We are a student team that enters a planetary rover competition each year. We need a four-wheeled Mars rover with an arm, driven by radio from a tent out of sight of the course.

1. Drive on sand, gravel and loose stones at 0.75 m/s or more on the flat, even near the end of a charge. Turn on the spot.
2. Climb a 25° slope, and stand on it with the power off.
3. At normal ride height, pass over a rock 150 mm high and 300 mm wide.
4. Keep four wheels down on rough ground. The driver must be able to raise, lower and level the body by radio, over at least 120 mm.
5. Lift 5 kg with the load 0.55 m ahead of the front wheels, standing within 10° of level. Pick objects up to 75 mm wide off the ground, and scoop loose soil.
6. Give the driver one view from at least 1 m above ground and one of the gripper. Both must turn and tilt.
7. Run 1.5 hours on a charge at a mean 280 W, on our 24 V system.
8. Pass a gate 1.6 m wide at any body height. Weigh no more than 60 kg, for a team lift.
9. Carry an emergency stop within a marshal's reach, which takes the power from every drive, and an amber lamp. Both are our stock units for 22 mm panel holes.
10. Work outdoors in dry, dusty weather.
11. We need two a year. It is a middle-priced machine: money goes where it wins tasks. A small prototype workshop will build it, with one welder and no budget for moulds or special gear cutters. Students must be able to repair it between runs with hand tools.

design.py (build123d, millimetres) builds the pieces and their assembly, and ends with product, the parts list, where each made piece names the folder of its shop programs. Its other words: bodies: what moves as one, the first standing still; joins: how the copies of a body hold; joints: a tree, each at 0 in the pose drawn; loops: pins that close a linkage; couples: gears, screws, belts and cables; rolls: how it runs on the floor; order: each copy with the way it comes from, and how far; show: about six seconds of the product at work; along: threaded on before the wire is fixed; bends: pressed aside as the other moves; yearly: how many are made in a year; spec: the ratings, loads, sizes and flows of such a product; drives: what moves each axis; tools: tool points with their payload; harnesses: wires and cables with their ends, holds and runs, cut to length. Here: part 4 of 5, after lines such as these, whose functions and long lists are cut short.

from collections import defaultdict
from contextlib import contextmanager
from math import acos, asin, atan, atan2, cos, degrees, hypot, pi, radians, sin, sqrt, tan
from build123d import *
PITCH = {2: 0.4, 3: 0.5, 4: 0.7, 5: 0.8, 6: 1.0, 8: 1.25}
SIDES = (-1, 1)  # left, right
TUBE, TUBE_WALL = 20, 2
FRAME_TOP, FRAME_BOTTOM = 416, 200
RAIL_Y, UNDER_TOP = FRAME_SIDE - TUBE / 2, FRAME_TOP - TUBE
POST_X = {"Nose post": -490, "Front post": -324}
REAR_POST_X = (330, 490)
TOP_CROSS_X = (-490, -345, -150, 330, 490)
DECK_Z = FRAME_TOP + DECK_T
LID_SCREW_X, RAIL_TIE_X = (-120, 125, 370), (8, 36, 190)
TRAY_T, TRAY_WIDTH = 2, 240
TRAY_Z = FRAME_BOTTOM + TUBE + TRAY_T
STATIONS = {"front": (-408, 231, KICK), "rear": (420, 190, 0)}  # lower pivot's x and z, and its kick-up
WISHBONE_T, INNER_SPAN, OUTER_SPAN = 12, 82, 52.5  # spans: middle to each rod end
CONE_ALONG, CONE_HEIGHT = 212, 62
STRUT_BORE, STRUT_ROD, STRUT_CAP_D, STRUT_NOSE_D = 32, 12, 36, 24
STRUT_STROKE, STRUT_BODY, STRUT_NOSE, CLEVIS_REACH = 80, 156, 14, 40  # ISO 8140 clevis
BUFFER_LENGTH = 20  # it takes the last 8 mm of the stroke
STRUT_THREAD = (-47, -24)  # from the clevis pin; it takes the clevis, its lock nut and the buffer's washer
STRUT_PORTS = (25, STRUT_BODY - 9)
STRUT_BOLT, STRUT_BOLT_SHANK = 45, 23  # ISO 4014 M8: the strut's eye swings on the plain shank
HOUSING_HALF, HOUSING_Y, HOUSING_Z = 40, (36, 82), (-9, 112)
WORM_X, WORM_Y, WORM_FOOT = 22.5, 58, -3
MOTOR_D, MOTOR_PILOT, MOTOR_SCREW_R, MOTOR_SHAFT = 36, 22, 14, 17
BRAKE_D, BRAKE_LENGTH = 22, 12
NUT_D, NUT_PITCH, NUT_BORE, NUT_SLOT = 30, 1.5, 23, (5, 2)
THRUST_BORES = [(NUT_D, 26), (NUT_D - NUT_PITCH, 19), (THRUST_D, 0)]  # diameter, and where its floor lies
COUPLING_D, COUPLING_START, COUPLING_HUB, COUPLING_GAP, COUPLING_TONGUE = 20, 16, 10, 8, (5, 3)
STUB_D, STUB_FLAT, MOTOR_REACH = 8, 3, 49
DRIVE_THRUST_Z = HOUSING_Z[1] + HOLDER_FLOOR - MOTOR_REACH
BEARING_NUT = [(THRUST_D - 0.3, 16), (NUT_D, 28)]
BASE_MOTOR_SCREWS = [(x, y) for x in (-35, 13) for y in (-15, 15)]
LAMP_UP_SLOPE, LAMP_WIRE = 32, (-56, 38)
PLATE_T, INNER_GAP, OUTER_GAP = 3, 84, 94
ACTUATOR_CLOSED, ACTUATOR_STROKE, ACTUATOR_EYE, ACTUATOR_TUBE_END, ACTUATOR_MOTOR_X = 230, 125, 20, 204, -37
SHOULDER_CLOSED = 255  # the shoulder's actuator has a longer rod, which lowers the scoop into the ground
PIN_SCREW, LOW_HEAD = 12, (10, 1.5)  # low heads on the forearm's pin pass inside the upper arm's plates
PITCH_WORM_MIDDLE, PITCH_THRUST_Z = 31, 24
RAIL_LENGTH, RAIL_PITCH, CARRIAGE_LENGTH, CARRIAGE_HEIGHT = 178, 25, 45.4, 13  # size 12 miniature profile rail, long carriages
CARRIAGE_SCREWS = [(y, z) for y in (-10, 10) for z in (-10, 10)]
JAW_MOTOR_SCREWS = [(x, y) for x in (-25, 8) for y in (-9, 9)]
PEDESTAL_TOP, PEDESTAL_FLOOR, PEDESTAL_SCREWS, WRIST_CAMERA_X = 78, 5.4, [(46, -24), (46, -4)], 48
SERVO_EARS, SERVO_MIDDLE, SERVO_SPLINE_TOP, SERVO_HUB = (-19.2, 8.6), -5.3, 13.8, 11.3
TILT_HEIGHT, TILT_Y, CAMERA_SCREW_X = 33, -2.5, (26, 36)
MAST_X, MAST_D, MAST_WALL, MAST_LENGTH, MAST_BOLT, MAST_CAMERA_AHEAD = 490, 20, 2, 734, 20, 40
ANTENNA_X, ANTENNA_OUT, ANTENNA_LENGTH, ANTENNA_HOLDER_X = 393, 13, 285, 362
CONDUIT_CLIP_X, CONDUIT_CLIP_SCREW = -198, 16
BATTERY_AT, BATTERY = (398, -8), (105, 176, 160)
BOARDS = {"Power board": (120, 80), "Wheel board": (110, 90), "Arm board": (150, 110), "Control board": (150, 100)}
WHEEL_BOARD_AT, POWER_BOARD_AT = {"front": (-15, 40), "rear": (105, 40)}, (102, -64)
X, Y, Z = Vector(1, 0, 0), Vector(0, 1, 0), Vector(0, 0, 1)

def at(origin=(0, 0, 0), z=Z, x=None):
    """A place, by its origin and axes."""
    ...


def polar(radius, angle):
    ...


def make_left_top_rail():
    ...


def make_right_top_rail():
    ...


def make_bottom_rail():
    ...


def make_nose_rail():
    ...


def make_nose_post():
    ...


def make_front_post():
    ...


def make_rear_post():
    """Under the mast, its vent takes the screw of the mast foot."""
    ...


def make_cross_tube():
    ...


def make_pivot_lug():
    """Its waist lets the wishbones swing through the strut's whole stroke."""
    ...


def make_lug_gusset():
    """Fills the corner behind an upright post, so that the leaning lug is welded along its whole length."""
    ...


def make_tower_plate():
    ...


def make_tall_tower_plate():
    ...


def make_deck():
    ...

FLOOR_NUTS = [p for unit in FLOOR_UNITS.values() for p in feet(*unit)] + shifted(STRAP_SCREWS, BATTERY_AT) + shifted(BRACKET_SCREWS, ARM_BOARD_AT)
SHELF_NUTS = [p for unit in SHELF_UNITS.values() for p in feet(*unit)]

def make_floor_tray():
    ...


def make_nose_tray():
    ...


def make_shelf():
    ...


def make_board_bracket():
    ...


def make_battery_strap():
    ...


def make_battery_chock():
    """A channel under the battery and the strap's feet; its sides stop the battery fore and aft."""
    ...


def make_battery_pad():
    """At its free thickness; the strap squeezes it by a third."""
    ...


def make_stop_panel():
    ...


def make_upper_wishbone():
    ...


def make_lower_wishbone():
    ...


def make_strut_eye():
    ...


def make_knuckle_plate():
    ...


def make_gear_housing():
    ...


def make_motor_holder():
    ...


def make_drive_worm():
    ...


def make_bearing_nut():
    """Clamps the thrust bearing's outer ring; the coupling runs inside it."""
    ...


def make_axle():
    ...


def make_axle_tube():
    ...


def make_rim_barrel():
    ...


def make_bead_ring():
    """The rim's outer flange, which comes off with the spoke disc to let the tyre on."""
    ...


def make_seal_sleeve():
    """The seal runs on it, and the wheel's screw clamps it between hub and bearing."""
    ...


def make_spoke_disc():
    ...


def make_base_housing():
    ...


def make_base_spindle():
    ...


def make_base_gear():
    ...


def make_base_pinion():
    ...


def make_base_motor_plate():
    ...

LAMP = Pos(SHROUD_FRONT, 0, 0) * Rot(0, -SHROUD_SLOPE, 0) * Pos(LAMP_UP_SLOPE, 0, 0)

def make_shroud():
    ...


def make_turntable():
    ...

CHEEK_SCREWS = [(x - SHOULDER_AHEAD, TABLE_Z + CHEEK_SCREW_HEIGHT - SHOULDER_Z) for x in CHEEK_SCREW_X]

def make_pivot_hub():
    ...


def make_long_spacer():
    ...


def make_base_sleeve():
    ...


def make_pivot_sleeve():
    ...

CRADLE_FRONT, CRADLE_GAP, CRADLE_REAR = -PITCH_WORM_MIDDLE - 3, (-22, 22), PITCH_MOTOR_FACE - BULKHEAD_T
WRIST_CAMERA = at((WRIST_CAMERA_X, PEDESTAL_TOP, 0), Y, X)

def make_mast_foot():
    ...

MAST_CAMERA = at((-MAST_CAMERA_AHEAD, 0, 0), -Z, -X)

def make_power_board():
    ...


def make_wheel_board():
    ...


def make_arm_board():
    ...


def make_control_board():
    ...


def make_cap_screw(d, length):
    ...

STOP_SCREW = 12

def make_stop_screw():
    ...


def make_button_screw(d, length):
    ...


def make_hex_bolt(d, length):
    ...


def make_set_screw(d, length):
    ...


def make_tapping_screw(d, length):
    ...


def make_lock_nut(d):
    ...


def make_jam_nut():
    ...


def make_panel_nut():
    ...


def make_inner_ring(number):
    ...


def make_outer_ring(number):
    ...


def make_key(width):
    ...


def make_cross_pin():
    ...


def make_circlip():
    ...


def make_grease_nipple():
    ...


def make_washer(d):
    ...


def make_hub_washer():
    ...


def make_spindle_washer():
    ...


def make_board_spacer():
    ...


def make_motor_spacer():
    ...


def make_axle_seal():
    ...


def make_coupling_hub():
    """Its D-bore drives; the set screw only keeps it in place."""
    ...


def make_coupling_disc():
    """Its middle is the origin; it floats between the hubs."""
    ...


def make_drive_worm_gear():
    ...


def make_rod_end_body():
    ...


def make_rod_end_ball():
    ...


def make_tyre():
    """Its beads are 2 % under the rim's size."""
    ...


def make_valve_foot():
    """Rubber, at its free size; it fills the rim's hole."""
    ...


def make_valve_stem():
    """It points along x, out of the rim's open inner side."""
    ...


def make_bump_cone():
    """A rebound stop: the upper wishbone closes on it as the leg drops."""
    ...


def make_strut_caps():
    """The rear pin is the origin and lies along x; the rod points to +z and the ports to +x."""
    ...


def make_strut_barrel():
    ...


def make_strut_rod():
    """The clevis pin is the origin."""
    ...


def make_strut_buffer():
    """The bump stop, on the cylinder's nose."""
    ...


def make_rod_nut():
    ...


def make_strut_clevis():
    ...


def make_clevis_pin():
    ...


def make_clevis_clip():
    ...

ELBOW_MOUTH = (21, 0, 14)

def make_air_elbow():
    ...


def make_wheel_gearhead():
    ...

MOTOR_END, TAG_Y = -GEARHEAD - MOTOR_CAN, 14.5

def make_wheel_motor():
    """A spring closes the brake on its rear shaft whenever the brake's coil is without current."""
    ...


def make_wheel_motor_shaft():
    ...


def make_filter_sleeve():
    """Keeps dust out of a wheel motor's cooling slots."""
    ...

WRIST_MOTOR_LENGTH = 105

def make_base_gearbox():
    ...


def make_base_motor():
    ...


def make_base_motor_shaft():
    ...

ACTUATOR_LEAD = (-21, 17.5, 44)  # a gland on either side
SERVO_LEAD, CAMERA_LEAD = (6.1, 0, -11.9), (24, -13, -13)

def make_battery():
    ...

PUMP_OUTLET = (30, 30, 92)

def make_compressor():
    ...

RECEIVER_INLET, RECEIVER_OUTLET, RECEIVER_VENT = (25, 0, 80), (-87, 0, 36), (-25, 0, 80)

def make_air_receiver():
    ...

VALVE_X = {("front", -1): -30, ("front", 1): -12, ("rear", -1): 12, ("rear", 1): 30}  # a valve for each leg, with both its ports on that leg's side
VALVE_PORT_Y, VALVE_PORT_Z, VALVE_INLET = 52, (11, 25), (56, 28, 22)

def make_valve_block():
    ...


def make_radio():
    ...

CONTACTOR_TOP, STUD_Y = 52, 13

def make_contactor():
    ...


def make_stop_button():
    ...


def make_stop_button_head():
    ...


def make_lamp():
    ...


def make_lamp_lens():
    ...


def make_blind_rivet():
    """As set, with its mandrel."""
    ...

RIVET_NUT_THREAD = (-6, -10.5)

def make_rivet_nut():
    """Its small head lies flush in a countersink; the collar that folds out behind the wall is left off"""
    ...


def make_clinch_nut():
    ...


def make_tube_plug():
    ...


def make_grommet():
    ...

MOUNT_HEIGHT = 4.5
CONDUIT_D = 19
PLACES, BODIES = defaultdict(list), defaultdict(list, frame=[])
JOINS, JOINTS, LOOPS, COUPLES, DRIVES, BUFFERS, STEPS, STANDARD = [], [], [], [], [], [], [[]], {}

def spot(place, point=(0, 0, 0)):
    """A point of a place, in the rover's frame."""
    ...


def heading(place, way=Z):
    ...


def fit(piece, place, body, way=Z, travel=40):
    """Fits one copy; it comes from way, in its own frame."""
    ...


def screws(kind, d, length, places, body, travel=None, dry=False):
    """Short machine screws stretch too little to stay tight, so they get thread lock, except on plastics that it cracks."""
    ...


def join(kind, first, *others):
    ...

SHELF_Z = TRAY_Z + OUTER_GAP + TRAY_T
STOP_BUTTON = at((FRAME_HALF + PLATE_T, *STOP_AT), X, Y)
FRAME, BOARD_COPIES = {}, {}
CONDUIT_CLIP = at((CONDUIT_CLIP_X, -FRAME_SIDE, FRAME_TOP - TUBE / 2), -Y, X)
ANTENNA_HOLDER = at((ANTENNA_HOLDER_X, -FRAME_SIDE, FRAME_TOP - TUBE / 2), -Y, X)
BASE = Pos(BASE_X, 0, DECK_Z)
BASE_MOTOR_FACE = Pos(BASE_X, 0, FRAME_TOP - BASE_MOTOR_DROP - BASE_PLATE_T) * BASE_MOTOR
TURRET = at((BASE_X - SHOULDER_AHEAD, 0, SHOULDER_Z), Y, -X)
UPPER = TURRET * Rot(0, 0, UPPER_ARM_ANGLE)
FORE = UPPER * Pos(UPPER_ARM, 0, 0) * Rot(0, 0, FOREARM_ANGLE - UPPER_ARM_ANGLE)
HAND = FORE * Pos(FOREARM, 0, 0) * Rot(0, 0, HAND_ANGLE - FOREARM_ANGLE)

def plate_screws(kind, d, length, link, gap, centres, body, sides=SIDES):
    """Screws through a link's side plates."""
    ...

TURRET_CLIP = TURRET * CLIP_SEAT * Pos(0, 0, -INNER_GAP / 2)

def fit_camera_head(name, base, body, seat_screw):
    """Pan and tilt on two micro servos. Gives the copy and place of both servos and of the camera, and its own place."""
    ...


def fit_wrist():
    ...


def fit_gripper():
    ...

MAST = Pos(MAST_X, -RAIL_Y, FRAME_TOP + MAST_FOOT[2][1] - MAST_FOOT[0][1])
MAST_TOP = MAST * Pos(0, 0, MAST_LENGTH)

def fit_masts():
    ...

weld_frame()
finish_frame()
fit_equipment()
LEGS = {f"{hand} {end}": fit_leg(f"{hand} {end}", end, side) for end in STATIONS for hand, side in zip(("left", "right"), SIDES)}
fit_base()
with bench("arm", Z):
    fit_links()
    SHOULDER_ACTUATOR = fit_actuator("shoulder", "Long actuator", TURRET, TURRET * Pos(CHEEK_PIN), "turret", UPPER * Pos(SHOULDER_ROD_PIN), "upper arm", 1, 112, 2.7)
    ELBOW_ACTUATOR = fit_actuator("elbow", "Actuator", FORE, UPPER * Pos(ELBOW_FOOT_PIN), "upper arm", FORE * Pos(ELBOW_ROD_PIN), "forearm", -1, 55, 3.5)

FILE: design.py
plate_screws("Button screw", 5, 10, TURRET, INNER_GAP, CHEEK_SCREWS, "turret")
fit_wrist()
fit_gripper()
fit_masts()
WRIST_HEAD = fit_camera_head("wrist", HAND * WRIST_CAMERA, "wrist", ("Tapping screw", 2.9, 9.5))
MAST_HEAD = fit_camera_head("mast", MAST_TOP * MAST_CAMERA, "frame", ("Button screw", 3, 6))
fit("Lid", Pos(0, 0, FRAME_TOP), "frame", travel=80)
screws("Button screw", 4, 16, [Pos(x, s * RAIL_Y, DECK_Z) for x in LID_SCREW_X for s in SIDES], "frame", dry=True)

# ======== Wiring and air
# Rails: battery, 22.2 V, 60 A fuse -> contactor -> 24 V branches, fused at: each wheel board 30 A, arm board 15 A, control board 7.5 A.
#        With every drive at its rating they take 14 + 14 + 9 + 5 A; a wheel board takes 33 A with both bridges at their limit.
#        Arm and control board each make 5 V, 2 A for their controller and servos, and from that 3.3 V for the feedback.
#        On the control board a 1.1 A resettable fuse guards the thin cables to radio, valves and lamp.
#        The 24 V rails follow the battery, from 25.2 V down to 20 V, and the speeds with them.
# Stop:  2 A fuse -> stop button (NC) -> contactor coil and the eight brakes, 1.0 A. Pressing it takes the power from every drive,
#        and springs close the brakes; the valves shut and hold the legs. The brakes also close whenever ENABLE is low.
#        Each wheel board switches four brakes, 0.4 A; the two brakes of a wheel are wired in parallel.
# Wheel motors, 2 x 3.5 A a wheel: a MOSFET bridge on a wheel board, which chops at 16.5 A and reports its current, by AWG16 along
#        the upper wishbone. The link to the second motor is crossed, as the two worms must turn opposite ways.
#        Both boards take the same signals, and the rear feeds are crossed, so that the two wheels of a side turn the same way.
# Base, shoulder, elbow, pitch, roll and jaw motors, up to 2.2 A: a DRV8871 each, limited at 0.8, 1.4 or 2.7 A, on the arm board, which
#        also reads their encoders or potentiometers and drives the wrist camera's servos, by one cable each.
#        The axes with encoders are homed slowly against their hard stops, where the count stands still.
# Valves (a transistor each), compressor (3 A, MOSFET), lamp, radio and mast servos: control board, whose tilt sensor levels the frame.
# Cameras: the radio's video inputs, by screened cables whose screens end on the radio's ground pin.

WHEEL_SIGNALS = ["PWM_LEFT_A", "PWM_LEFT_B", "PWM_RIGHT_A", "PWM_RIGHT_B", "ENABLE"]
WHEEL_REPORTS = ["SENSE", "LEFT_AMPS", "RIGHT_AMPS"]
ARM_AXES = {"BASE": 1, "SHOULDER": 2, "ELBOW": 2, "PITCH": 2.2, "ROLL": 1, "JAW": 0.5}  # amps
FEEDS = {"J3": "rear", "J4": "front", "J5": "arm", "J6": "control"}
FEED_AMPS, STOP_AMPS, BRAKE_AMPS = {"rear": 14, "front": 14, "arm": 9, "control": 5}, 1.0, 0.1
SOCKETS = {  # the nets on each socket, from pin 1 on
    "Power board": {
        "J1": ["GND", "BATTERY"], "J2": ["FUSED", "+24V"], "J7": ["STOP", "COIL"], "J8": ["COIL", "GND"], "J9": ["COIL", "COIL"],
        **{ref: ["GND", f"{board.upper()}_24V"] for ref, board in FEEDS.items()},
    },
    "Wheel board": {
        "J2": [*WHEEL_SIGNALS, *WHEEL_REPORTS, "GND"], "J3": ["LEFT_A", "LEFT_B"], "J4": ["RIGHT_A", "RIGHT_B"],
        "J5": ["BRAKE_24V", "BRAKE"], "J6": ["BRAKE_24V", "BRAKE"], "J7": ["BRAKE_24V", None],
    },
    "Arm board": {
        **{f"J{k}": [f"{axis}_M1", f"{axis}_M2", "GND", "+3V3", *([f"{axis}_POT"] if axis in ("SHOULDER", "ELBOW") else [f"{axis}_A", f"{axis}_B"])] for k, axis in enumerate(ARM_AXES, 2)},
        "J8": ["GND", "+5V", "PAN"], "J9": ["GND", "+5V", "TILT"], "J10": ["GND", "ARM_TX", "ARM_RX"],
    },
    "Control board": {
        **{ref: [*WHEEL_SIGNALS, *(f"{end}_{net}" for net in WHEEL_REPORTS), "GND"] for ref, end in (("J2", "FRONT"), ("J3", "REAR"))}, "J4": ["GND", "ARM_TX", "ARM_RX"],
        "J5": ["AUX_24V", "GND", "RADIO_RX", "RADIO_TX"], "J6": ["AUX_24V", *(f"VALVE{k}" for k in range(1, 9))], "J7": ["+24V", "PUMP"],
        "J8": ["AUX_24V", "LAMP"], "J9": ["GND", "+5V", "PAN"], "J10": ["GND", "+5V", "TILT"],
    },
}
VIDEO = ["GND", "CAMERA_5V", "VIDEO"]
PLUS_FIRST, MINUS_FIRST, SERVO_COLOURS = ("red", "black", "green", "yellow", "white", "blue"), ("black", "red", "yellow"), ("brown", "red", "orange")
SIGNAL_COLOURS = ("white", "brown", "green", "yellow", "grey", "blue", "pink", "violet", "black")
CABLE_D = {(2, 0.25): 3.2, (2, 0.5): 4.2, (3, 0.08): 3, (3, 0.14): 2.9, (4, 0.14): 3.2, (5, 0.25): 4.1, (6, 0.08): 3.3, (6, 0.25): 4.4, (9, 0.08): 3.9}  # by cores and mm2
FREE_LENGTHS = {  # mm between ends and holds, run by run
    "Battery": [235],
    "Contactor": [110, 110],
    "Coil": [95, 135],
    "Stop": [330, 165],
    "Brake feed": [215, 95],
    "Rear feed": [120],
    "Front feed": [210],
    "Arm feed": [180, 135],
    "Control feed": [155, 215, 310],
    "Front signals": [230, 265],
    "Rear signals": [235, 365],
    "Arm link": [195],
    "Radio": [230, 280, 100],
    "Valves": [210, 165],
    "Compressor": [275, 285, 245],
    "Lamp": [245],
    "Antenna": [170, 150],
    "Air charge": [160],
    "Air supply": [130],
    "Left front wheel": [185, 240, 160, 195, 143, 180, 100, 90, 100, 95],
    "Left front air": [155, 160, 56, 155, 185, 225],
    "Right front wheel": [155, 210, 155, 195, 143, 180, 100, 90, 100, 95],
    "Right front air": [165, 175, 56, 155, 185, 225],
    "Left rear wheel": [320, 245, 215, 143, 180, 100, 90, 100, 95],
    "Left rear air": [160, 160, 131, 135, 245, 285],
    "Right rear wheel": [280, 195, 215, 143, 180, 100, 90, 100, 95],
    "Right rear air": [160, 145, 131, 135, 245, 285],
    "Base motor": [235],
    "Arm": [80, 80, 90, 100, 115, 115, 120, 285, 89, 470, 230, 375, 110, 175, 135, 190, 190, 96, 75, 245, 40, 35, 100, 150],
    "Arm pan servo": [120],
    "Arm tilt servo": [195],
    "Mast feed": [195, 190, 265, 197, 170, 29, 305, 70],
    "Mast": [195, 705, 38, 38, 160],
    "Mast pan servo": [90],
    "Mast tilt servo": [165],
}
HARNESSES = []


def harness(name, after=None, **ends):
    HARNESSES.append({"name": name, **({"after": after} if after else {}), "ends": ends, "holds": {}, "runs": [], "wires": [], "cables": []})


def plug(board, ref):
    return {"board": BOARD_COPIES[board], "ref": ref, "keyed": "a numbered sleeve, and the lead's length"}


def nets(board, ref):
    return SOCKETS[BOARD_COPIES[board].split("-")[0]][ref]


def terminal(copy, by, place, point, out, row, **more):
    return {"on": copy, "by": by, "at": spot(place, point), "out": heading(place, out), "row": heading(place, row), **more}


def plug_pair(copy, by, place, first, second):
    """Two ends, each named as harness.end, that are plugged together on copy; the first one's cable leaves along -z."""
    return [terminal(copy, by, place, (0, 0, 0), Z * s, X, mates=other, keyed="a numbered sleeve") for s, other in zip(SIDES, (second, first))]


def hold(name, point, along, place=Pos(), **how):
    HARNESSES[-1]["holds"][name] = {**how, "at": spot(place, point), "along": heading(place, along)}
    return name


def taped(name, copy, point, along, place=Pos()):
    return hold(name, point, along, place, by="tape", on=copy)


def mounted(name, copy, body, place, across):
    """A tie on a mount that is stuck to copy; the bundle runs along the place's y."""
    mount = fit("Tie mount", place, body, travel=10)
    join("glue", mount, copy)
    return hold(name, (0, 0, MOUNT_HEIGHT + across / 2), Y, place, tie=mount)


def overhead(name, tube, x, y, along, across):
    return mounted(name, tube, "frame", at((x, y, UNDER_TOP), -Z, along.cross(Z)), across)


def rail_ties(places, across):
    """Ties round the left top rail, with the bundle under it."""
    return [hold(f"rail{k}", (x, -RAIL_Y, UNDER_TOP - across / 2), X, tie=FRAME["top", -1]) for k, x in enumerate(places)]


def run(*stops, **dress):
    """Names of ends and holds, and the points between them; each span takes its free length from the table."""
    loom = HARNESSES[-1]
    used = sum(isinstance(word, int) for earlier in loom["runs"] for word in earlier["via"])
    lengths, via = iter(FREE_LENGTHS.get(loom["name"], [])[used:]), []
    for stop in stops[:-1]:
        via += [stop, next(lengths, 0)] if isinstance(stop, str) else [list(stop)]
    loom["runs"].append({"via": [*via, stops[-1]], **dress})


def wires(start, end, names, gauge, colours, amps, crossed=False):
    for pin, (net, colour) in enumerate(zip(names, colours), 1):
        HARNESSES[-1]["wires"].append([net, f"{start}.{pin}", f"{end}.{len(names) + 1 - pin if crossed else pin}", f"AWG{gauge} silicone {colour}", amps])


def cable(kind, d, start, end):
    HARNESSES[-1]["cables"].append({"kind": kind, "d": d, "from": start, "to": end})


def multicore(start, end, names, mm2, colours, amps, jacket="black", pins=(1, 1)):
    """A thin-walled flexible cable, from these first pins on; amps holds for the first cores, and the others carry signals."""
    cable(f"{jacket} {len(names)}x{mm2} {'screened ' * ('VIDEO' in names)}robot cable", CABLE_D[len(names), mm2], start, end)
    loads = [*amps, *[0.01] * len(names)]
    HARNESSES[-1]["cables"][-1]["cores"] = [[net, *(str(pin + k) for pin in pins), colour, load] for k, (net, colour, load) in enumerate(zip(names, colours, loads))]


def unit_place(piece):
    return PLACES[piece][0]


def wire_power():
    total = sum(FEED_AMPS.values()) + STOP_AMPS
    harness("Battery", pack=terminal("Battery-1", "lead", unit_place("Battery"), (-BATTERY[0] / 2, -30, 145), -X, Y, pitch=9), board=plug("power", "J1"))
    run("pack", (250, -45, 380), (185, -68, 396), "board")
    wires("pack", "board", nets("power", "J1"), 8, MINUS_FIRST, total)

    contactor = unit_place("Contactor")
    harness("Contactor", board=plug("power", "J2"), **{name: terminal("Contactor-1", "ring M5", contactor, (0, s * STUD_Y, CONTACTOR_TOP), X, Z) for name, s in zip(("line", "load"), SIDES)})
    for pin, (net, name) in enumerate(zip(nets("power", "J2"), ("line", "load")), 1):
        run("board", (62, -82, 390), name)
        HARNESSES[-1]["wires"].append([net, f"board.{pin}", f"{name}.1", "AWG8 silicone red", total])

    harness("Coil", board=plug("power", "J8"), coil=terminal("Contactor-1", "lead", contactor, (0, 21, 12), Y, X))
    run("board", (146, -22, 350), taped("shelf", "Shelf-1", (100, -15, SHELF_Z + 2), X), "coil")
    multicore("board", "coil", nets("power", "J8"), 0.25, PLUS_FIRST, [0.2] * 2)

    harness("Stop", board=plug("power", "J7"), button=terminal("Stop button-1", "screw", STOP_BUTTON, (9, 0, -28), X, Z, pitch=8))
    run("board", (150, -92, 360), (250, 40, 355), overhead("beam", FRAME["roof"][3], TOP_CROSS_X[3], 108, X, 4), (440, 106, 378), "button")
    multicore("board", "button", nets("power", "J7"), 0.25, ("red", "white"), [STOP_AMPS] * 2, "red")

    harness("Brake feed", source=plug("power", "J9"), **{end: plug(end, "J7") for end in STATIONS})
    for pin, end in enumerate(STATIONS, 1):
        run("source", (WHEEL_BOARD_AT[end][0] + 30, -12, 352), end)
        HARNESSES[-1]["wires"].append(["COIL>BRAKE_24V", f"source.{pin}", f"{end}.1", "AWG24 silicone white", 4 * BRAKE_AMPS])

    for ref, board in FEEDS.items():
        harness(f"{board.capitalize()} feed", source=plug("power", ref), inlet=plug(board, "J1"))
        way = {"rear": [(88, -12, 385)], "front": [(20, -8, 385)], "arm": [(55, -38, 378)], "control": [(40, -28, 370)]}[board]
        if board == "arm":
            way += [taped("shelf", "Shelf-1", (-55, -48, SHELF_Z + 3), X), (-96, -56, SHELF_Z + 3), (-110, -78, 298)]
        if board == "control":
            way += [taped("shelf", "Shelf-1", (-55, -20, SHELF_Z + 3), X), (-100, 10, 315), taped("floor", "Floor tray-1", (-215, 22, TRAY_Z + 3), X), (-330, -70, 290), (-395, -75, 325)]
        run("source", *way, "inlet")
        wires("source", "inlet", ["GND", f"{board.upper()}_24V>+24V"], 12 if board in STATIONS else 16, MINUS_FIRST, FEED_AMPS[board])


def wire_chassis():
    for end, ref, y in (("front", "J2", 94), ("rear", "J3", 84)):
        harness(f"{end.capitalize()} signals", control=plug("control", ref), board=plug(end, "J2"))
        run("control", (-350, y - 25, 305), taped("floor", "Floor tray-1", (-215, y, TRAY_Z + 2.5), X), (-115, y - 8, 330), (WHEEL_BOARD_AT[end][0] - 70, y - 25, 370), "board")
        multicore("control", "board", [*WHEEL_SIGNALS, *(f"{end.upper()}_{net}>{net}" for net in WHEEL_REPORTS), "GND"], 0.08, SIGNAL_COLOURS, [], "grey")

    harness("Arm link", control=plug("control", "J4"), board=plug("arm", "J10"))
    run("control", (-345, -42, 295), (-245, -55, 262), "board")
    multicore("control", "board", nets("arm", "J10"), 0.14, ("black", "green", "yellow"), [], "grey")

    harness("Radio", control=plug("control", "J5"), radio=terminal("Radio-1", "JST XH 4", unit_place("Radio"), (-20, 54, 42), Y, X))
    run("control", (-345, -5, 300), taped("floor", "Floor tray-1", (-215, 52, TRAY_Z + 2), X), (-150, 48, 240), (-60, 32, 298), taped("shelf", "Shelf-1", (40, 22, SHELF_Z - TRAY_T - 2), X), (80, 42, 280), "radio")
    multicore("control", "radio", nets("control", "J5"), 0.14, PLUS_FIRST, [0.35] * 2, "grey")

    harness("Valves", control=plug("control", "J6"), valves=terminal("Valve block-1", "JST XH 9", unit_place("Valve block"), (-44, 22, 22), -X, Y))
    run("control", (-345, 10, 295), taped("floor", "Floor tray-1", (-215, 36, TRAY_Z + 3), X), "valves")
    multicore("control", "valves", nets("control", "J6"), 0.08, ("red", *SIGNAL_COLOURS), [0.2] + [0.05] * 8, "grey")

    harness("Compressor", control=plug("control", "J7"), pump=terminal("Compressor-1", "lead", unit_place("Compressor"), (-55, 22, 36), Y, X))
    run("control", (-345, -35, 318), taped("floor", "Floor tray-1", (-215, 66, TRAY_Z + 2.5), X), taped("shelf", "Shelf-1", (40, 56, SHELF_Z - TRAY_T - 2.5), X), (180, 20, 285), "pump")
    multicore("control", "pump", nets("control", "J7"), 0.5, PLUS_FIRST, [3] * 2, "red")

    harness("Lamp", "@deck", control={**plug("control", "J8"), "fitted_in_place": True}, lamp=terminal("Lamp-1", "lead", BASE * LAMP, (0, 0, -10), -Z, Y))
    run("control", (-370, 58, 340), *(spot(BASE, (*LAMP_WIRE, z)) for z in (-20, 4)), "lamp")
    multicore("control", "lamp", nets("control", "J8"), 0.25, PLUS_FIRST, [0.1] * 2)

    harness("Antenna", radio=terminal("Radio-1", "SMA", unit_place("Radio"), (25, -54, 42), -Y, X), antenna=terminal("Antenna-1", "SMA", ANTENNA_HOLDER, (-18, 0, ANTENNA_OUT), -X, Y))
    run("radio", (140, -140, 310), *rail_ties(RAIL_TIE_X[2:], 3), (250, -152, 388), "antenna")
    cable("black coax RG174", 2.8, "radio", "antenna")

    tank = unit_place("Air receiver")
    harness("Air charge", pump=terminal("Compressor-1", "fitting", unit_place("Compressor"), PUMP_OUTLET, Y, X), tank=terminal("Air receiver-1", "fitting", tank, RECEIVER_INLET, Z, X))
    run("pump", (270, 35, 345), "tank")
    cable("red PU hose 6x4", 6, "pump", "tank")

    harness("Air supply", tank=terminal("Air receiver-1", "fitting", tank, RECEIVER_OUTLET, -X, Y), valves=terminal("Valve block-1", "fitting", unit_place("Valve block"), VALVE_INLET, X, Y))
    run("tank", "valves")
    cable("red PU hose 6x4", 6, "tank", "valves")


def wire_leg(name, end, side, upper, wishbone, knuckle, motors, elbows, **_):
    fore = -1 if end == "front" else 1
    inward, ref, post_x = -fore * side, "J3" if side < 0 else "J4", POST_X["Front post"] if fore < 0 else REAR_POST_X[0]
    near, far = (terminal(can, "solder", face, (0, 0, MOTOR_END - 6), -Z, Y, pitch=2 * TAG_Y) for can, face, _ in motors[::-inward])
    brake_ref = "J5" if side < 0 else "J6"
    brake, second = (terminal(can, "solder", face, (0, 0, MOTOR_END - BRAKE_LENGTH), -Z, Y, pitch=6) for can, face, _ in motors[::-inward])
    harness(f"{name.capitalize()} wheel", board=plug(end, ref), release=plug(end, brake_ref), near=near, far=far, brake=brake, second=second)
    rail = overhead("rail", FRAME["top", side], post_x - 45 * fore, side * RAIL_Y, Y, 6.5)
    ties = [hold(f"tie{k}", (inward * x, y, WISHBONE_T / 2 + 3), (inward * slant, 1, 0), upper, tie=wishbone) for k, (x, y, slant) in enumerate(((68, 115, -0.2), (OUTER_SPAN, 255, 0)))]
    motor = hold("motor", (inward * (WORM_X + MOTOR_D / 2 + 5), WORM_Y, 200), Z, knuckle, tie=motors[inward > 0][2])
    way = [(170, 40 + 35 * side, 385), rail]
    if fore < 0:  # held clear of the base's gears
        way = [(-60, 10 + 65 * side, 385), overhead("beam", FRAME["roof"][2], TOP_CROSS_X[2], 10 + 98 * side, X, 6.5), rail]
    run("release", *way[:2])
    run("board", *way, *ties, spot(knuckle, (inward * 55, 35, 145)), motor, spot(knuckle, (inward * 38, WORM_Y, 252)), "near")
    run("near", spot(knuckle, (0, WORM_Y, 255)), "far")
    run(motor, spot(knuckle, (inward * (45 + WORM_X) / 2, WORM_Y, 258)), "brake")
    run("brake", spot(knuckle, (0, WORM_Y, 264)), "second")
    wires("board", "near", nets(end, ref), 16, PLUS_FIRST, 7, crossed=fore > 0)  # the near motor stands behind a front axle, and ahead of a rear one
    wires("near", "far", nets(end, ref)[::-fore], 16, PLUS_FIRST[:2][::-fore], 3.5, crossed=True)  # the worms stand on opposite sides of their wheel
    wires("release", "brake", nets(end, brake_ref), 24, ("white", "black"), 2 * BRAKE_AMPS)
    wires("brake", "second", nets(end, brake_ref), 24, ("white", "black"), BRAKE_AMPS)

    ports = [terminal("Valve block-1", "fitting", unit_place("Valve block"), (VALVE_X[end, side], side * VALVE_PORT_Y, z), Y * side, X) for z in VALVE_PORT_Z]
    mouths = [terminal(elbow, "fitting", place, ELBOW_MOUTH, X, Y) for elbow, place in elbows]
    harness(f"{name.capitalize()} air", lift=ports[0], drop=ports[1], cap=mouths[0], rod=mouths[1])
    ties = [hold(f"tie{k}", (x, side * RAIL_Y, FRAME_BOTTOM + TUBE + 6), X, tie=FRAME["bottom", side]) for k, x in enumerate((-150, -205) if fore < 0 else (105, 235))]
    for port, mouth in (("lift", "cap"), ("drop", "rod")):
        run(port, ties[0])
        cable("red PU hose 6x4", 6, port, mouth)
    run(*ties, hold("post", (post_x - 16 * fore, side * RAIL_Y, 305), Z, tie=FRAME[end, side]))
    run("post", (post_x - 5 * fore, side * 175, 372), "cap")
    run("post", (post_x - 10 * fore, side * 180, 378), "rod")


SERVO_AXES = ("pan", "tilt")


def head_ends(name, head, copy, places):
    """The camera's socket, and a plug pair on copy for each servo's own lead. Gives the ends of the harness name."""
    *servos, (camera, camera_place), base = head
    ends, side = {"camera": terminal(camera, "PicoBlade 3", camera_place, CAMERA_LEAD, -Y, Z)}, round(heading(base)[2])
    for axis, (servo, servo_place), place, way in zip(SERVO_AXES, servos, places, ((-24, 9 * side, 8), (-25, 22 * side, 85))):
        lead = f"{name} {axis} servo"
        ends[axis], mate = plug_pair(copy, "Dupont 3", place, f"{name}.{axis}", f"{lead}.plug")
        harness(lead, plug=mate, servo=terminal(servo, "lead", servo_place, SERVO_LEAD, X, Y))
        run("plug", *[spot(base, (20, 50, 10))] * (side > 0), spot(base, way), "servo")
        multicore("plug", "servo", ["GND", "+5V", axis.upper()], 0.14, SERVO_COLOURS, [0.3] * 2)
    return ends


def head_runs(start, *way):
    """From the last hold to the servos' plugs, and along way to the camera."""
    for axis in SERVO_AXES:
        run(start, axis)
    run(start, *way, "camera")


def head_cables(starts, stops):
    """Pan, tilt and video; in a plug that all three share, each takes the next three pins."""
    for k, (start, stop) in enumerate(zip(starts, stops)):
        pins = [1 + 3 * ends[:k].count(ends[k]) for ends in (starts, stops)]
        if k < len(SERVO_AXES):
            multicore(start, stop, ["GND", "+5V", SERVO_AXES[k].upper()], 0.14, SERVO_COLOURS, [0.3] * 2, pins=pins)
        else:
            multicore(start, stop, VIDEO, 0.08, MINUS_FIRST, [0.2] * 2, "red", pins)


def wire_axis(axis, ref):
    amps = ARM_AXES[axis]
    multicore(ref, axis.lower(), nets("arm", ref), 0.25 if amps > 1 else 0.08, PLUS_FIRST, [amps] * 2, "red" if axis in ("ROLL", "JAW") else "black")


def wire_arm():
    harness("Base motor", J2=plug("arm", "J2"), base=terminal("Base motor-1", "JST PH 6", BASE_MOTOR_FACE, (-95, 0, -32.25), -Z, X))
    run("J2", (-245, -52, 345), (-255, -10, 335), (-185, 55, 325), "base")
    wire_axis("BASE", "J2")

    axes = dict(zip(list(ARM_AXES)[1:], ("J3", "J4", "J5", "J6", "J7")))
    harness(
        "Arm",
        **{ref: plug("arm", ref) for ref in axes.values()},
        **head_ends("Arm", WRIST_HEAD, "Camera pedestal-1", [HAND * at((56, PEDESTAL_TOP + 2.5, z), X, Z) for z in (-31, -22)]),
        **{name: terminal(copy, "lead", place, (ACTUATOR_LEAD[0], s * ACTUATOR_LEAD[1], ACTUATOR_LEAD[2]), Z, X, pitch=1.7)
           for name, (copy, place), s in (("shoulder", SHOULDER_ACTUATOR, -1), ("elbow", ELBOW_ACTUATOR, 1))},
        pan_plug=plug("arm", "J8"),
        tilt_plug=plug("arm", "J9"),
        video=terminal("Radio-1", "JST GH 3", unit_place("Radio"), (-40, -42, 46), -X, Y, keyed="a numbered sleeve"),
        pitch=terminal("Pitch motor-1", "JST XH 6", unit_place("Pitch motor"), (0, 0, -WRIST_MOTOR_LENGTH), -Z, X),
        roll=terminal("Roll motor-1", "JST PH 6", unit_place("Roll motor"), (0, 0, -WRIST_MOTOR_LENGTH), -Z, X, keyed="a numbered sleeve"),
        jaw=terminal("Gripper motor-1", "JST PH 6", unit_place("Gripper motor"), (-54, 12.2, -12.6), Y, X, keyed="a numbered sleeve"),
    )
    fan = hold("fan", (CONDUIT_CLIP_X + 10, -112, 335), (0, -1, 0.3))
    for end in (*axes.values(), "pan_plug", "tilt_plug", "video"):
        run(end, fan)
    clip = hold("clip", (0, 0, CONDUIT_D / 2 + 1.5), Y, CONDUIT_CLIP, by="Conduit clip-2")
    turret = hold("turret", (0, 0, CONDUIT_D / 2 + 1.5), Y, TURRET_CLIP, by="Conduit clip-1")
    run(fan, clip, (-192, -135, 505), (-160, -85, 480), (-140, -40, 440), (-175, -20, 480), turret, cover="conduit 14")
    upper = mounted("upper", "Upper arm plate-2", "upper arm", UPPER * at((135, 30, -OUTER_GAP / 2), x=Y), 10.5)
    fore = [mounted(f"fore{k}", "Forearm plate-1", "forearm", FORE * at((x, 6, -INNER_GAP / 2), x=(slope, 1, 0)), 9) for k, (x, slope) in enumerate(((115, 0.4), (215, -0.3)))]
    run(turret, spot(UPPER, (30, 45, -30)), upper, spot(UPPER, (294, 35, -26)), spot(FORE, (10, 38, -28)), spot(FORE, (70, 34, -32)), *fore, cover="braid")
    run(turret, spot(TURRET, (-28, 50, -33)), spot(TURRET, (-22, 85, -30)), "shoulder")
    run(upper, spot(UPPER, (108, -15, -34)), "elbow")
    run(fore[0], spot(FORE, (150, -25, -20)), spot(FORE, (115, -35, 5)), spot(FORE, (100, -5, 23)), "pitch")
    wrist = mounted("wrist", "Camera pedestal-1", "wrist", HAND * at((27.5, 57, -15), (-42, 11, 0), Z), 8)
    run(fore[1], spot(HAND, (-45, 55, -18)), wrist)
    run(wrist, spot(HAND, (21, 72, -25)), spot(HAND, (12, 50, -33)), taped("yoke", "Wrist yoke-1", (-14.3, 14.3, -30), (1, 1, 0), HAND), spot(HAND, (-26, -20, -22)), "roll")
    run(wrist, spot(HAND, (45, 90, -55)), "jaw")
    head_runs(wrist, spot(WRIST_HEAD[-1], (-35, 5, 15)), hold("head", (-15.2, -5, TILT_HEIGHT), Z, unit_place("Pan bracket"), tie="Pan bracket-1"), spot(WRIST_HEAD[-1], (2, 0, 115)))
    head_cables(("pan_plug", "tilt_plug", "video"), (*SERVO_AXES, "camera"))
    for axis, ref in axes.items():
        wire_axis(axis, ref)


MAST_WRAP, MAST_TURNS = (60, 580), 5


def wire_mast():
    """The mast comes off with one bolt and one plug."""
    socket, mate = plug_pair(FRAME["top", -1], "JST SM 9", at((405, 5 - RAIL_Y, UNDER_TOP - 3.5), X, Y), "Mast feed.socket", "Mast.plug")
    harness("Mast feed", socket=socket, pan_plug=plug("control", "J9"), tilt_plug=plug("control", "J10"),
            video=terminal("Radio-1", "JST GH 3", unit_place("Radio"), (40, 30, 46), X, Y, keyed="a numbered sleeve"))
    beams = [overhead(f"beam{k}", FRAME["roof"][k], TOP_CROSS_X[k], -110, X, 6) for k in (1, 2, 3)]
    for axis in SERVO_AXES:
        run(f"{axis}_plug", beams[0])
    run("video", (230, -25, 345), beams[2])
    run(*beams[:2], *rail_ties(RAIL_TIE_X[:2], 6), beams[2], "socket", cover="ties")
    head_cables(("pan_plug", "tilt_plug", "video"), ["socket"] * 3)

    harness("Mast", plug=mate, **head_ends("Mast", MAST_HEAD, "Mast-1", [MAST * Rot(0, 0, angle) * Pos(0, -MAST_D / 2 - 1.6, MAST_WRAP[1] + 70) for angle in (-22, 22)]))
    radius, (low, high), steps = MAST_D / 2 + 3.2, MAST_WRAP, 8 * MAST_TURNS
    foot, top = (hold(name, (0, -radius, z), Z, MAST, tie="Mast-1") for name, z in (("foot", low - 20), ("top", high + 20)))
    run("plug", (445, -138, 384), (476, -155, 402), foot, cover="ties")
    run(foot, *(spot(MAST, (*polar(radius, 45 * k - 90), low + (high - low) * k / steps)) for k in range(steps + 1)), top)
    head_runs(top, spot(MAST_HEAD[-1], (-15, -26, 105)))
    head_cables(["plug"] * 3, (*SERVO_AXES, "camera"))


wire_power()
wire_chassis()
for leg_name, leg in LEGS.items():
    wire_leg(leg_name, **leg)
wire_arm()
wire_mast()


# ======== Materials and purchases

ALLOY, SHEET_ALLOY, HARD_ALLOY, STAINLESS = "aluminium 6061-T6", "aluminium 5052-H32", "aluminium 7075-T6", "stainless steel 303"
BRIGHT, BLACK, DARK = "aluminium", "#1c1d20 anodised aluminium", "#57524b anodised aluminium"
MADE = [  # material, finish, pieces
    (ALLOY, BRIGHT, ["Left top rail", "Right top rail", "Bottom rail", "Nose rail", "Nose post", "Front post", "Rear post", "Cross tube"]),
    (ALLOY, BRIGHT, ["Pivot lug", "Lug gusset", "Tower plate", "Tall tower plate", "Deck", "Stop panel", "Mast", "Mast plate"]),
    (ALLOY, BRIGHT, ["Upper wishbone", "Lower wishbone", "Strut eye", "Knuckle plate", "Spoke disc"]),
    (ALLOY, BRIGHT, ["Base housing", "Base motor plate", "Turntable", "Pivot hub", "Long spacer", "Short spacer", "Roll sleeve", "Base sleeve"]),
    (ALLOY, BLACK, ["Gear housing", "Axle tube", "Rim barrel", "Bead ring"]),
    (ALLOY, BLACK, ["Worm cradle", "Motor bulkhead", "Stop cam", "Wrist yoke", "Roll plate", "Left jaw block", "Right jaw block", "Finger"]),
    (ALLOY, DARK, ["Turret cheek", "Upper arm plate", "Forearm plate"]),
    (SHEET_ALLOY, BRIGHT, ["Floor tray", "Nose tray", "Battery strap", "Battery chock", "Sample scoop"]),
    (SHEET_ALLOY, BLACK, ["Shelf", "Board bracket", "Palm"]),
    (SHEET_ALLOY, DARK, ["Back web", "Belly web"]),
    (HARD_ALLOY, BRIGHT, ["Base spindle", "Base gear", "Mast foot", "Bearing nut"]),
    (HARD_ALLOY, BLACK, ["Roll spindle"]),
    ("stainless steel 420", "stainless steel", ["Axle", "Seal sleeve"]),
    (STAINLESS, "stainless steel", ["Pivot shaft", "Pivot sleeve", "Wrist shaft", "Jaw rack"]),
    ("alloy steel 42CrMo4", "blackened steel", ["Long pin", "Short pin"]),
    ("steel C45", "blackened steel", ["Base pinion", "Roll pinion", "Jaw pinion"]),
    ("steel C45", "polished steel", ["Drive worm", "Pitch worm"]),
    ("acetal (POM)", "black plastic", ["Long sleeve", "Short sleeve"]),
    ("acrylic", "#e6eaf4 plastic", ["Lid"]),
    ("rubber EPDM", "black rubber", ["Finger pad"]),
    ("foam", "black rubber", ["Battery pad"]),
    ("PA12", "#c8202a plastic", ["Motor holder"]),
    ("PETG", "#6d7380 plastic", ["Camera pedestal"]),
    ("PETG", "#f07a30 plastic", ["Antenna holder"]),
    ("PA12", "black plastic", ["Shroud", "Servo seat", "Pan bracket", "Camera arm"]),
    ("FR4", "green plastic", list(BOARDS)),
]


def thread(d, start, end, male=False, pitch=None):
    return {"male": male, "d": d, "pitch": pitch or PITCH[d], "from": list(start), "to": list(end)}


def face_threads(d, centres, depth, z=0):
    return [thread(d, (*p, z), (*p, z - depth)) for p in centres]


GEARHEAD_THREADS = face_threads(3, [polar(MOTOR_SCREW_R, 90 * k) for k in range(4)], 6)
BOUGHT = {  # as sold: {piece: (material, finish, grams, threads)}
    "pneumatic tyre 10x4.50-4, knobby, with inner tube, 260 x 110": {"Tyre": ("rubber NR", "#26282b rubber", 950)},
    "bent valve stem TR87, on its inner tube": {"Valve foot": ("rubber NR", "black rubber", 1), "Valve stem": ("brass", "nickel", 17)},
    "rod end M6, male, right-hand, bore 6, 6 kN": {
        "Rod end body": ("zinc steel", "zinc steel", 13.6, [thread(6, (0, 0, -36), (0, 0, -14), True)]),
        "Rod end ball": ("bearing steel", "chrome", 5.4),
    },
    f"conical rubber buffer 42 x {CONE_HEIGHT} with M6 stud": {"Bump cone": ("rubber NR", "black rubber", 69, [thread(6, (0, 0, 0), (0, 0, -12), True)])},
    "round air cylinder 32 x 80, double-acting, 643 N at 8 bar": {
        "Strut caps": ("aluminium", "#3c4654 paint", 125, [thread(9.73, (STRUT_CAP_D / 2, 0, z), (STRUT_CAP_D / 2 - 7, 0, z), pitch=0.907) for z in STRUT_PORTS]),
        "Strut barrel": ("stainless steel 304", "aluminium", 75),
        "Strut rod": ("stainless steel", "chrome", 185, [thread(10, *((0, 0, z) for z in STRUT_THREAD), True, 1.25)]),
    },
    f"hollow rubber buffer {STRUT_NOSE_D} x {BUFFER_LENGTH}, bore 12.5, 70 Shore A": {"Strut buffer": ("rubber NR", "black rubber", 7.5)},
    "rod clevis ISO 8140 M10 x 1.25": {"Strut clevis": ("zinc steel", "zinc steel", 70, [thread(10, (0, 0, -CLEVIS_REACH), (0, 0, -20), pitch=1.25)])},
    "clevis pin 10 x 24, grooved": {"Clevis pin": ("zinc steel", "zinc steel", 17)},
    "push-in elbow G1/8, 6 mm tube, swivelling, 10 bar, with a button that vents the cylinder by hand": {"Air elbow": ("brass", "nickel", 15, [thread(9.73, (0, 0, 0), (0, 0, -6), True, 0.907)])},
    "planetary gear motor 36 mm, 550 size, 24 V, 60 W, 750 rpm, 0.75 N m, with suppression capacitors and a spring-applied brake that holds 0.8 N m": {
        "Wheel gearhead": ("steel", "black paint", 170, GEARHEAD_THREADS),
        "Wheel motor": ("nickel steel", "black paint", 245),
        "Wheel motor shaft": ("steel", "steel", 11),
    },
    "elastic filter sleeve of open-cell foam, 35 x 38 x 20": {"Filter sleeve": ("foam", "black rubber", 0.5)},
    "throated worm wheel CuSn12, module 1.5, 20 teeth, for a two-start right-hand worm, finished bore 15 H7 with keyway": {"Drive worm gear": ("phosphor bronze", "bronze", 129)},
    "throated worm wheel CuSn12, module 1.5, 30 teeth, for a one-start right-hand worm, finished bore 12 H7 and four holes": {"Pitch worm gear": ("phosphor bronze", "bronze", 245)},
    "Oldham coupling hub 20 x 13, steel, D-bore 8, 7 N m": {"Coupling hub": ("stainless steel", "stainless steel", 22, [thread(4, *((x, 0, COUPLING_HUB / 2) for x in (COUPLING_D / 2, STUB_FLAT)))])},
    "Oldham coupling disc 20 x 8, aluminium bronze, 7 N m, 1 mm offset": {"Coupling disc": ("bronze", "bronze", 12)},
    "double-row angular contact ball bearing 3001-2RS, 12 x 28 x 12, C0 3.75 kN": {
        "Bearing 3001 inner ring": ("bearing steel", "steel", 8),
        "Bearing 3001 outer ring": ("bearing steel", "steel", 22),
    },
    "planetary gear motor 36 x 105, short shaft, 24 V, 110 rpm, 3 N m, with encoder": {"Pitch motor": ("steel", "nickel", 390, GEARHEAD_THREADS), "Pitch motor shaft": ("steel", "steel", 11)},
    "planetary gear motor 36 x 105, short shaft, 24 V, 15 rpm, 3 N m, with encoder": {"Roll motor": ("steel", "black paint", 390, GEARHEAD_THREADS), "Roll motor shaft": ("steel", "steel", 11)},
    "worm gear motor 24 V 10 rpm, 3.5 N m, 58 x 40, shaft 8 mm, encoder": {
        "Base gearbox": ("zinc alloy", "zinc alloy", 230, face_threads(4, BASE_MOTOR_SCREWS, 6)),
        "Base motor": ("nickel steel", "nickel", 170),
        "Base motor shaft": ("steel", "steel", 11),
    },
    "worm gear motor 24 V 6 rpm, 1.5 N m, 46 x 32, shaft 6 mm, encoder": {
        "Gripper gearbox": ("zinc alloy", "#e4eaee paint", 95, face_threads(3, JAW_MOTOR_SCREWS, 6)),
        "Gripper motor": ("nickel steel", "black paint", 52),
        "Gripper motor shaft": ("steel", "steel", 6),
    },
    f"electric linear actuator 24 V, 1500 N, 6 mm/s, stroke {ACTUATOR_STROKE}, with 10 mm eyes, potentiometer and end switches": {
        "Actuator": ("aluminium and zinc", "aluminium", 740),
        "Actuator cap": ("PA6", "black plastic", 8),
        "Actuator rod": ("stainless steel", "stainless steel", 230),
    },
    f"electric linear actuator 24 V, 1500 N, 6 mm/s, stroke {ACTUATOR_STROKE}, closed length {SHOULDER_CLOSED}, with 10 mm eyes, potentiometer and end switches": {
        "Long actuator": ("aluminium and zinc", "aluminium", 740),
        "Long actuator cap": ("PA6", "black plastic", 8),
        "Long actuator rod": ("stainless steel", "stainless steel", 260),
    },
    f"miniature profile rail 12, {RAIL_LENGTH} long, with two long carriages": {
        "Gripper rail": ("stainless steel", "stainless steel", 116),
        "Gripper carriage": ("stainless steel", "stainless steel", 54, face_threads(3, [p[::-1] for p in CARRIAGE_SCREWS], 3.5, CARRIAGE_HEIGHT)),
    },
    "micro servo MG90S, 5 V, metal gears, 0.18 N m": {
        "Servo case": ("PA6-GF30", "black plastic", 12.7),
        "Servo output": ("brass", "brass", 0.7, face_threads(2, [(0, 0)], 4, SERVO_SPLINE_TOP)),
    },
    "video camera 26 mm with lens hood, 5 V 1 W": {"Camera": ("ABS", "black plastic", 22, face_threads(2, [(x, 0) for x in CAMERA_SCREW_X], 4.5))},
    "lithium-ion battery 22.2 V 20 Ah, 80 A, with protection board and thermistor": {"Battery": ("ABS", "black plastic", 2700)},
    "piston air compressor 24 V 70 W, with check valve, pressure switch 8 to 9 bar and relief valve 10 bar": {"Compressor": ("aluminium", "#8b8e94 paint", 850)},
    "air receiver 0.4 l, 16 bar, on a foot, with two 6 mm push-in ports and a hand vent": {"Air receiver": ("aluminium", "black paint", 275)},
    "solenoid valve block, four 5/3 closed-centre valves, 24 V 1 W, 6 mm push-in ports, exhaust throttles": {"Valve block": ("aluminium", "black paint", 560)},
    "radio modem with two-input video link, 24 V 6 W, SMA socket for an outside antenna": {"Radio": ("ABS", "black plastic", 240)},
    "sealed contactor 100 A, coil 24 V 4 W with suppression diode": {"Contactor": ("PA6-GF30", "#c9ccd6 plastic", 190)},
    "emergency stop button, short body for a 22 mm hole, twist release, 1 NC, 24 V 3 A": {
        "Stop button": ("PA6", "yellow plastic", 31, [thread(22, (0, 0, -13), (0, 0, 0), True, 1.5)]),
        "Stop button head": ("PA6", "red plastic", 14),
    },
    "amber LED signal lamp 24 V 2 W, 22 mm stem": {
        "Lamp": ("PA6", "black plastic", 25, [thread(22, (0, 0, -10), (0, 0, 0), True, 1.5)]),
        "Lamp lens": ("PC", "#ff8a1c plastic", 15),
    },
    "panel nut M22 x 1.5": {"Panel nut": ("PA6", "black plastic", 1, [thread(22, (0, 0, 0), (0, 0, 4), pitch=1.5)])},
    "rod antenna 2.4 GHz 9 dBi, SMA": {"Antenna": ("TPE", "black plastic", 35)},
    f"P-clip {CONDUIT_D} mm, band 12 wide, M4": {"Conduit clip": ("zinc steel", "zinc steel", 8)},
    "blind rivet 4 x 8, dome, aluminium, grip 3 to 5": {"Blind rivet": ("aluminium AlMg3.5", "aluminium", 0.7)},
    "blind rivet nut M4, reduced head, sheet 0.5-3, steel": {"Rivet nut": ("zinc steel", "zinc steel", 1.1, [thread(4, *((0, 0, z) for z in RIVET_NUT_THREAD))])},
    "tube end plug or cap, plug for tube 20 x 20 x 1-2": {"Tube plug": ("polyethylene", "black plastic", 1.8)},
    "push-in rubber grommet, tapered lip, for a 10 mm hole, 10 x 5, 4 mm panel": {"Grommet": ("rubber EPDM", "black rubber", 0.9)},
    "self-adhesive cable tie mount 19 x 19": {"Tie mount": ("PA6", "black plastic", 0.7)},
    "shaft seal 20 x 26 x 4, NBR": {"Axle seal": ("rubber NBR", "black rubber", 1.8)},
    "flanged plain bush 12 x 14 x 12, flange 20, plastic": {"Wrist bush": ("PA6", "dark grey plastic", 0.9)},
    "penny washer M6, 22 x 2": {"Hub washer": ("stainless steel", "stainless steel", 5.4)},
    "large washer ISO7093 M8, 24 x 2": {"Spindle washer": ("zinc steel", "zinc steel", 6.2)},
    "large washer ISO7093 M6, 18 x 1.6": {"Roll washer": ("zinc steel", "zinc steel", 2.8)},
    "shaft circlip DIN 471 12 x 1, groove 11.5 x 1.1": {"Circlip": ("spring steel", "blackened steel", 0.5)},
    "grease nipple M6, DIN 71412 A, straight": {"Grease nipple": ("zinc steel", "zinc steel", 3.1, [thread(6, (0, 0, -5.5), (0, 0, 0), True)])},
    "slotted spring pin ISO 8752 3 x 14": {"Cross pin": ("spring steel", "blackened steel", 0.5)},
    f"low head cap screw DIN 7984 M5 x {STOP_SCREW}, with thread lock": {"Stop screw": ("stainless steel", "stainless steel", 3, [thread(5, (0, 0, 0), (0, 0, -STOP_SCREW), True)])},
    f"ultra-low head socket screw M6 x {PIN_SCREW}, head {LOW_HEAD[0]} x {LOW_HEAD[1]}, with thread lock": {"Low head screw": ("stainless steel", "stainless steel", 3, [thread(6, (0, 0, 0), (0, 0, -PIN_SCREW), True)])},
    f"part-threaded hexagon bolt ISO 4014 M8 x {STRUT_BOLT}": {"Strut bolt": ("stainless steel", "stainless steel", 23, [thread(8, (0, 0, -STRUT_BOLT_SHANK), (0, 0, -STRUT_BOLT), True)])},
    "shim ring 12 x 17 x 2": {"Pivot shim": ("stainless steel", "stainless steel", 1.8)},
    "aluminium round spacer M3 x 8, plain, outside 6": {"Board spacer": ("aluminium", "aluminium", 0.44)},
    "aluminium round spacer M4 x 19, plain, outside 8": {"Motor spacer": ("aluminium", "aluminium", 1.83)},
}
PIECES = {
    **{name: {"folder": name.lower().replace(" ", "_"), "material": material, "finish": finish} for material, finish, names in MADE for name in names},
    **{name: {"bought": sold, **dict(zip(("material", "finish", "grams", "threads"), facts))} for sold, parts in BOUGHT.items() for name, facts in parts.items()},
    **STANDARD,
    "Jam nut": {"bought": "ISO4035 M6"},
    "Rod nut": {"bought": "ISO4035 M10x1.25"},
    "Clinch nut": {"bought": "CLINCH M4"},
    "Clevis clip": {"bought": "DIN6799 8"},
}
PIECES["Blind rivet"]["set"] = PIECES["Grommet"]["flexible"] = PIECES["Circlip"]["flexible"] = True
PIECES["Bearing nut"]["threads"] = [thread(NUT_D, *((0, 0, z) for _, z in BEARING_NUT), True, NUT_PITCH)]
PIECES["Gear housing"]["threads"] = [thread(NUT_D, *((s * WORM_X, WORM_Y, z) for z in (HOUSING_Z[1], DRIVE_THRUST_Z + THRUST_BORES[0][1])), pitch=NUT_PITCH) for s in SIDES]
PIECES["Worm cradle"]["threads"] = [thread(NUT_D, *((0, 0, z) for z in (CRADLE_REAR, PITCH_THRUST_Z + THRUST_BORES[0][1])), pitch=NUT_PITCH)]


def copies(name, piece):
    return [place * piece for place in PLACES[name]]


if __name__ == "__main__":
    assembly = Compound(children=[
        *copies("Bottom rail", make_bottom_rail()),  # Bottom rail
        *copies("Nose rail", make_nose_rail()),  # Nose rail
        *copies("Cross tube", make_cross_tube()),  # Cross tube

        *copies("Nose post", make_nose_post()),  # Nose post
        *copies("Front post", make_front_post()),  # Front post
        *copies("Rear post", make_rear_post()),  # Rear post
        *copies("Left top rail", make_left_top_rail()),  # Left top rail
        *copies("Lug gusset", make_lug_gusset()),  # Lug gusset
        *copies("Pivot lug", make_pivot_lug()),  # Pivot lug
        *copies("Tall tower plate", make_tall_tower_plate()),  # Tall tower plate
        *copies("Tower plate", make_tower_plate()),  # Tower plate
        *copies("Right top rail", make_right_top_rail()),  # Right top rail
        *copies("Stop panel", make_stop_panel()),  # Stop panel
        *copies("Rivet nut", make_rivet_nut()),  # Rivet nut
        *copies("Tube plug", make_tube_plug()),  # Tube plug
        *copies("Mast foot", make_mast_foot()),  # Mast foot
        *copies("Button screw M5x12, thread lock", make_button_screw(5, 12)),  # Button screw M5x12, thread lock
        *copies("Floor tray", make_floor_tray()),  # Floor tray
        *copies("Clinch nut", make_clinch_nut()),  # Clinch nut
        *copies("Blind rivet", make_blind_rivet()),  # Blind rivet
        *copies("Nose tray", make_nose_tray()),  # Nose tray
        *copies("Board spacer", make_board_spacer()),  # Board spacer
        *copies("Control board", make_control_board()),  # Control board
        *copies("Cap screw M3x16", make_cap_screw(3, 16)),  # Cap screw M3x16
        *copies("Lock nut M3", make_lock_nut(3)),  # Lock nut M3
        *copies("Stop button", make_stop_button()),  # Stop button
        *copies("Stop button head", make_stop_button_head()),  # Stop button head
        *copies("Panel nut", make_panel_nut()),  # Panel nut
        *copies("Battery chock", make_battery_chock()),  # Battery chock
        *copies("Battery", make_battery()),  # Battery
        *copies("Battery strap", make_battery_strap()),  # Battery strap
        *copies("Battery pad", make_battery_pad()),  # Battery pad
        *copies("Button screw M4x10, thread lock", make_button_screw(4, 10)),  # Button screw M4x10, thread lock
        *copies("Compressor", make_compressor()),  # Compressor
        *copies("Button screw M4x8, thread lock", make_button_screw(4, 8)),  # Button screw M4x8, thread lock
        *copies("Valve block", make_valve_block()),  # Valve block
        *copies("Radio", make_radio()),  # Radio
        *copies("Button screw M4x8", make_button_screw(4, 8)),  # Button screw M4x8
        *copies("Air receiver", make_air_receiver()),  # Air receiver
        *copies("Board bracket", make_board_bracket()),  # Board bracket
        *copies("Arm board", make_arm_board()),  # Arm board
        *copies("Long spacer", make_long_spacer()),  # Long spacer
        *copies("Shelf", make_shelf()),  # Shelf
        *copies("Contactor", make_contactor()),  # Contactor
        *copies("Wheel board", make_wheel_board()),  # Wheel board
        *copies("Power board", make_power_board()),  # Power board
        *copies("Lower wishbone", make_lower_wishbone()),  # Lower wishbone
        *copies("Jam nut", make_jam_nut()),  # Jam nut
        *copies("Rod end body", make_rod_end_body()),  # Rod end body
        *copies("Rod end ball", make_rod_end_ball()),  # Rod end ball
        *copies("Bump cone", make_bump_cone()),  # Bump cone
        *copies("Upper wishbone", make_upper_wishbone()),  # Upper wishbone
        *copies("Strut eye", make_strut_eye()),  # Strut eye
        *copies("Cap screw M5x20, thread lock", make_cap_screw(5, 20)),  # Cap screw M5x20, thread lock
        *copies("Hex bolt M6x25", make_hex_bolt(6, 25)),  # Hex bolt M6x25
        *copies("Lock nut M6", make_lock_nut(6)),  # Lock nut M6
        *copies("Gear housing", make_gear_housing()),  # Gear housing
        *copies("Grease nipple", make_grease_nipple()),  # Grease nipple
        *copies("Bearing 626 inner ring", make_inner_ring("626")),  # Bearing 626 inner ring
        *copies("Bearing 626 outer ring", make_outer_ring("626")),  # Bearing 626 outer ring
        *copies("Bearing 6902 inner ring", make_inner_ring("6902")),  # Bearing 6902 inner ring
        *copies("Bearing 6902 outer ring", make_outer_ring("6902")),  # Bearing 6902 outer ring
        *copies("Axle", make_axle()),  # Axle
        *copies("Key 5x5", make_key(5)),  # Key 5x5
        *copies("Drive worm gear", make_drive_worm_gear()),  # Drive worm gear
        *copies("Axle tube", make_axle_tube()),  # Axle tube
        *copies("Axle seal", make_axle_seal()),  # Axle seal
        *copies("Cap screw M4x12, thread lock", make_cap_screw(4, 12)),  # Cap screw M4x12, thread lock
        *copies("Drive worm", make_drive_worm()),  # Drive worm
        *copies("Bearing 3001 inner ring", make_inner_ring("3001")),  # Bearing 3001 inner ring
        *copies("Bearing 3001 outer ring", make_outer_ring("3001")),  # Bearing 3001 outer ring
        *copies("Circlip", make_circlip()),  # Circlip
        *copies("Coupling hub", make_coupling_hub()),  # Coupling hub
        *copies("Set screw M4x6, thread lock", make_set_screw(4, 6)),  # Set screw M4x6, thread lock
        *copies("Bearing nut", make_bearing_nut()),  # Bearing nut
        *copies("Coupling disc", make_coupling_disc()),  # Coupling disc
        *copies("Motor holder", make_motor_holder()),  # Motor holder
        *copies("Wheel gearhead", make_wheel_gearhead()),  # Wheel gearhead
        *copies("Wheel motor", make_wheel_motor()),  # Wheel motor
        *copies("Wheel motor shaft", make_wheel_motor_shaft()),  # Wheel motor shaft
        *copies("Cap screw M3x8, thread lock", make_cap_screw(3, 8)),  # Cap screw M3x8, thread lock
        *copies("Filter sleeve", make_filter_sleeve()),  # Filter sleeve
        *copies("Washer M4", make_washer(4)),  # Washer M4
        *copies("Cap screw M4x16, thread lock", make_cap_screw(4, 16)),  # Cap screw M4x16, thread lock
        *copies("Knuckle plate", make_knuckle_plate()),  # Knuckle plate
        *copies("Cap screw M5x16, thread lock", make_cap_screw(5, 16)),  # Cap screw M5x16, thread lock
        *copies("Hex bolt M6x20, thread lock", make_hex_bolt(6, 20)),  # Hex bolt M6x20, thread lock
        *copies("Strut caps", make_strut_caps()),  # Strut caps
        *copies("Strut barrel", make_strut_barrel()),  # Strut barrel
        *copies("Strut rod", make_strut_rod()),  # Strut rod
        *copies("Strut buffer", make_strut_buffer()),  # Strut buffer
        *copies("Washer M10", make_washer(10)),  # Washer M10
        *copies("Rod nut", make_rod_nut()),  # Rod nut
        *copies("Strut clevis", make_strut_clevis()),  # Strut clevis
        *copies("Air elbow", make_air_elbow()),  # Air elbow
        *copies("Strut bolt", make_hex_bolt(8, STRUT_BOLT)),  # Strut bolt
        *copies("Lock nut M8", make_lock_nut(8)),  # Lock nut M8
        *copies("Clevis pin", make_clevis_pin()),  # Clevis pin
        *copies("Clevis clip", make_clevis_clip()),  # Clevis clip
        *copies("Seal sleeve", make_seal_sleeve()),  # Seal sleeve
        *copies("Rim barrel", make_rim_barrel()),  # Rim barrel
        *copies("Tyre", make_tyre()),  # Tyre
        *copies("Valve foot", make_valve_foot()),  # Valve foot
        *copies("Valve stem", make_valve_stem()),  # Valve stem
        *copies("Bead ring", make_bead_ring()),  # Bead ring
        *copies("Spoke disc", make_spoke_disc()),  # Spoke disc
        *copies("Button screw M5x20, thread lock", make_button_screw(5, 20)),  # Button screw M5x20, thread lock
        *copies("Hub washer", make_hub_washer()),  # Hub washer
        *copies("Cap screw M6x16, thread lock", make_cap_screw(6, 16)),  # Cap screw M6x16, thread lock
        *copies("Deck", make_deck()),  # Deck
        *copies("Grommet", make_grommet()),  # Grommet
        *copies("Base housing", make_base_housing()),  # Base housing
        *copies("Bearing 6005 inner ring", make_inner_ring("6005")),  # Bearing 6005 inner ring
        *copies("Bearing 6005 outer ring", make_outer_ring("6005")),  # Bearing 6005 outer ring
        *copies("Base sleeve", make_base_sleeve()),  # Base sleeve
        *copies("Stop screw", make_stop_screw()),  # Stop screw
        *copies("Lock nut M5", make_lock_nut(5)),  # Lock nut M5
        *copies("Shroud", make_shroud()),  # Shroud
        *copies("Lamp", make_lamp()),  # Lamp
        *copies("Lamp lens", make_lamp_lens()),  # Lamp lens
        *copies("Tapping screw 2.9x13", make_tapping_screw(2.9, 13)),  # Tapping screw 2.9x13
        *copies("Base spindle", make_base_spindle()),  # Base spindle
        *copies("Key 6x6", make_key(6)),  # Key 6x6
        *copies("Base gear", make_base_gear()),  # Base gear
        *copies("Spindle washer", make_spindle_washer()),  # Spindle washer
        *copies("Hex bolt M8x16, thread lock", make_hex_bolt(8, 16)),  # Hex bolt M8x16, thread lock
        *copies("Button screw M4x16, thread lock", make_button_screw(4, 16)),  # Button screw M4x16, thread lock
        *copies("Base motor plate", make_base_motor_plate()),  # Base motor plate
        *copies("Base gearbox", make_base_gearbox()),  # Base gearbox
        *copies("Base motor", make_base_motor()),  # Base motor
        *copies("Base motor shaft", make_base_motor_shaft()),  # Base motor shaft
        *copies("Base pinion", make_base_pinion()),  # Base pinion
        *copies("Cross pin", make_cross_pin()),  # Cross pin
        *copies("Motor spacer", make_motor_spacer()),  # Motor spacer
        *copies("Cap screw M4x30", make_cap_screw(4, 30)),  # Cap screw M4x30
        *copies("Turntable", make_turntable()),  # Turntable
        *copies("Pivot hub", make_pivot_hub()),  # Pivot hub
        *copies("Bearing 6001 inner ring", make_inner_ring("6001")),  # Bearing 6001 inner ring
        *copies("Bearing 6001 outer ring", make_outer_ring("6001")),  # Bearing 6001 outer ring
        *copies("Pivot sleeve", make_pivot_sleeve()),  # Pivot sleeve
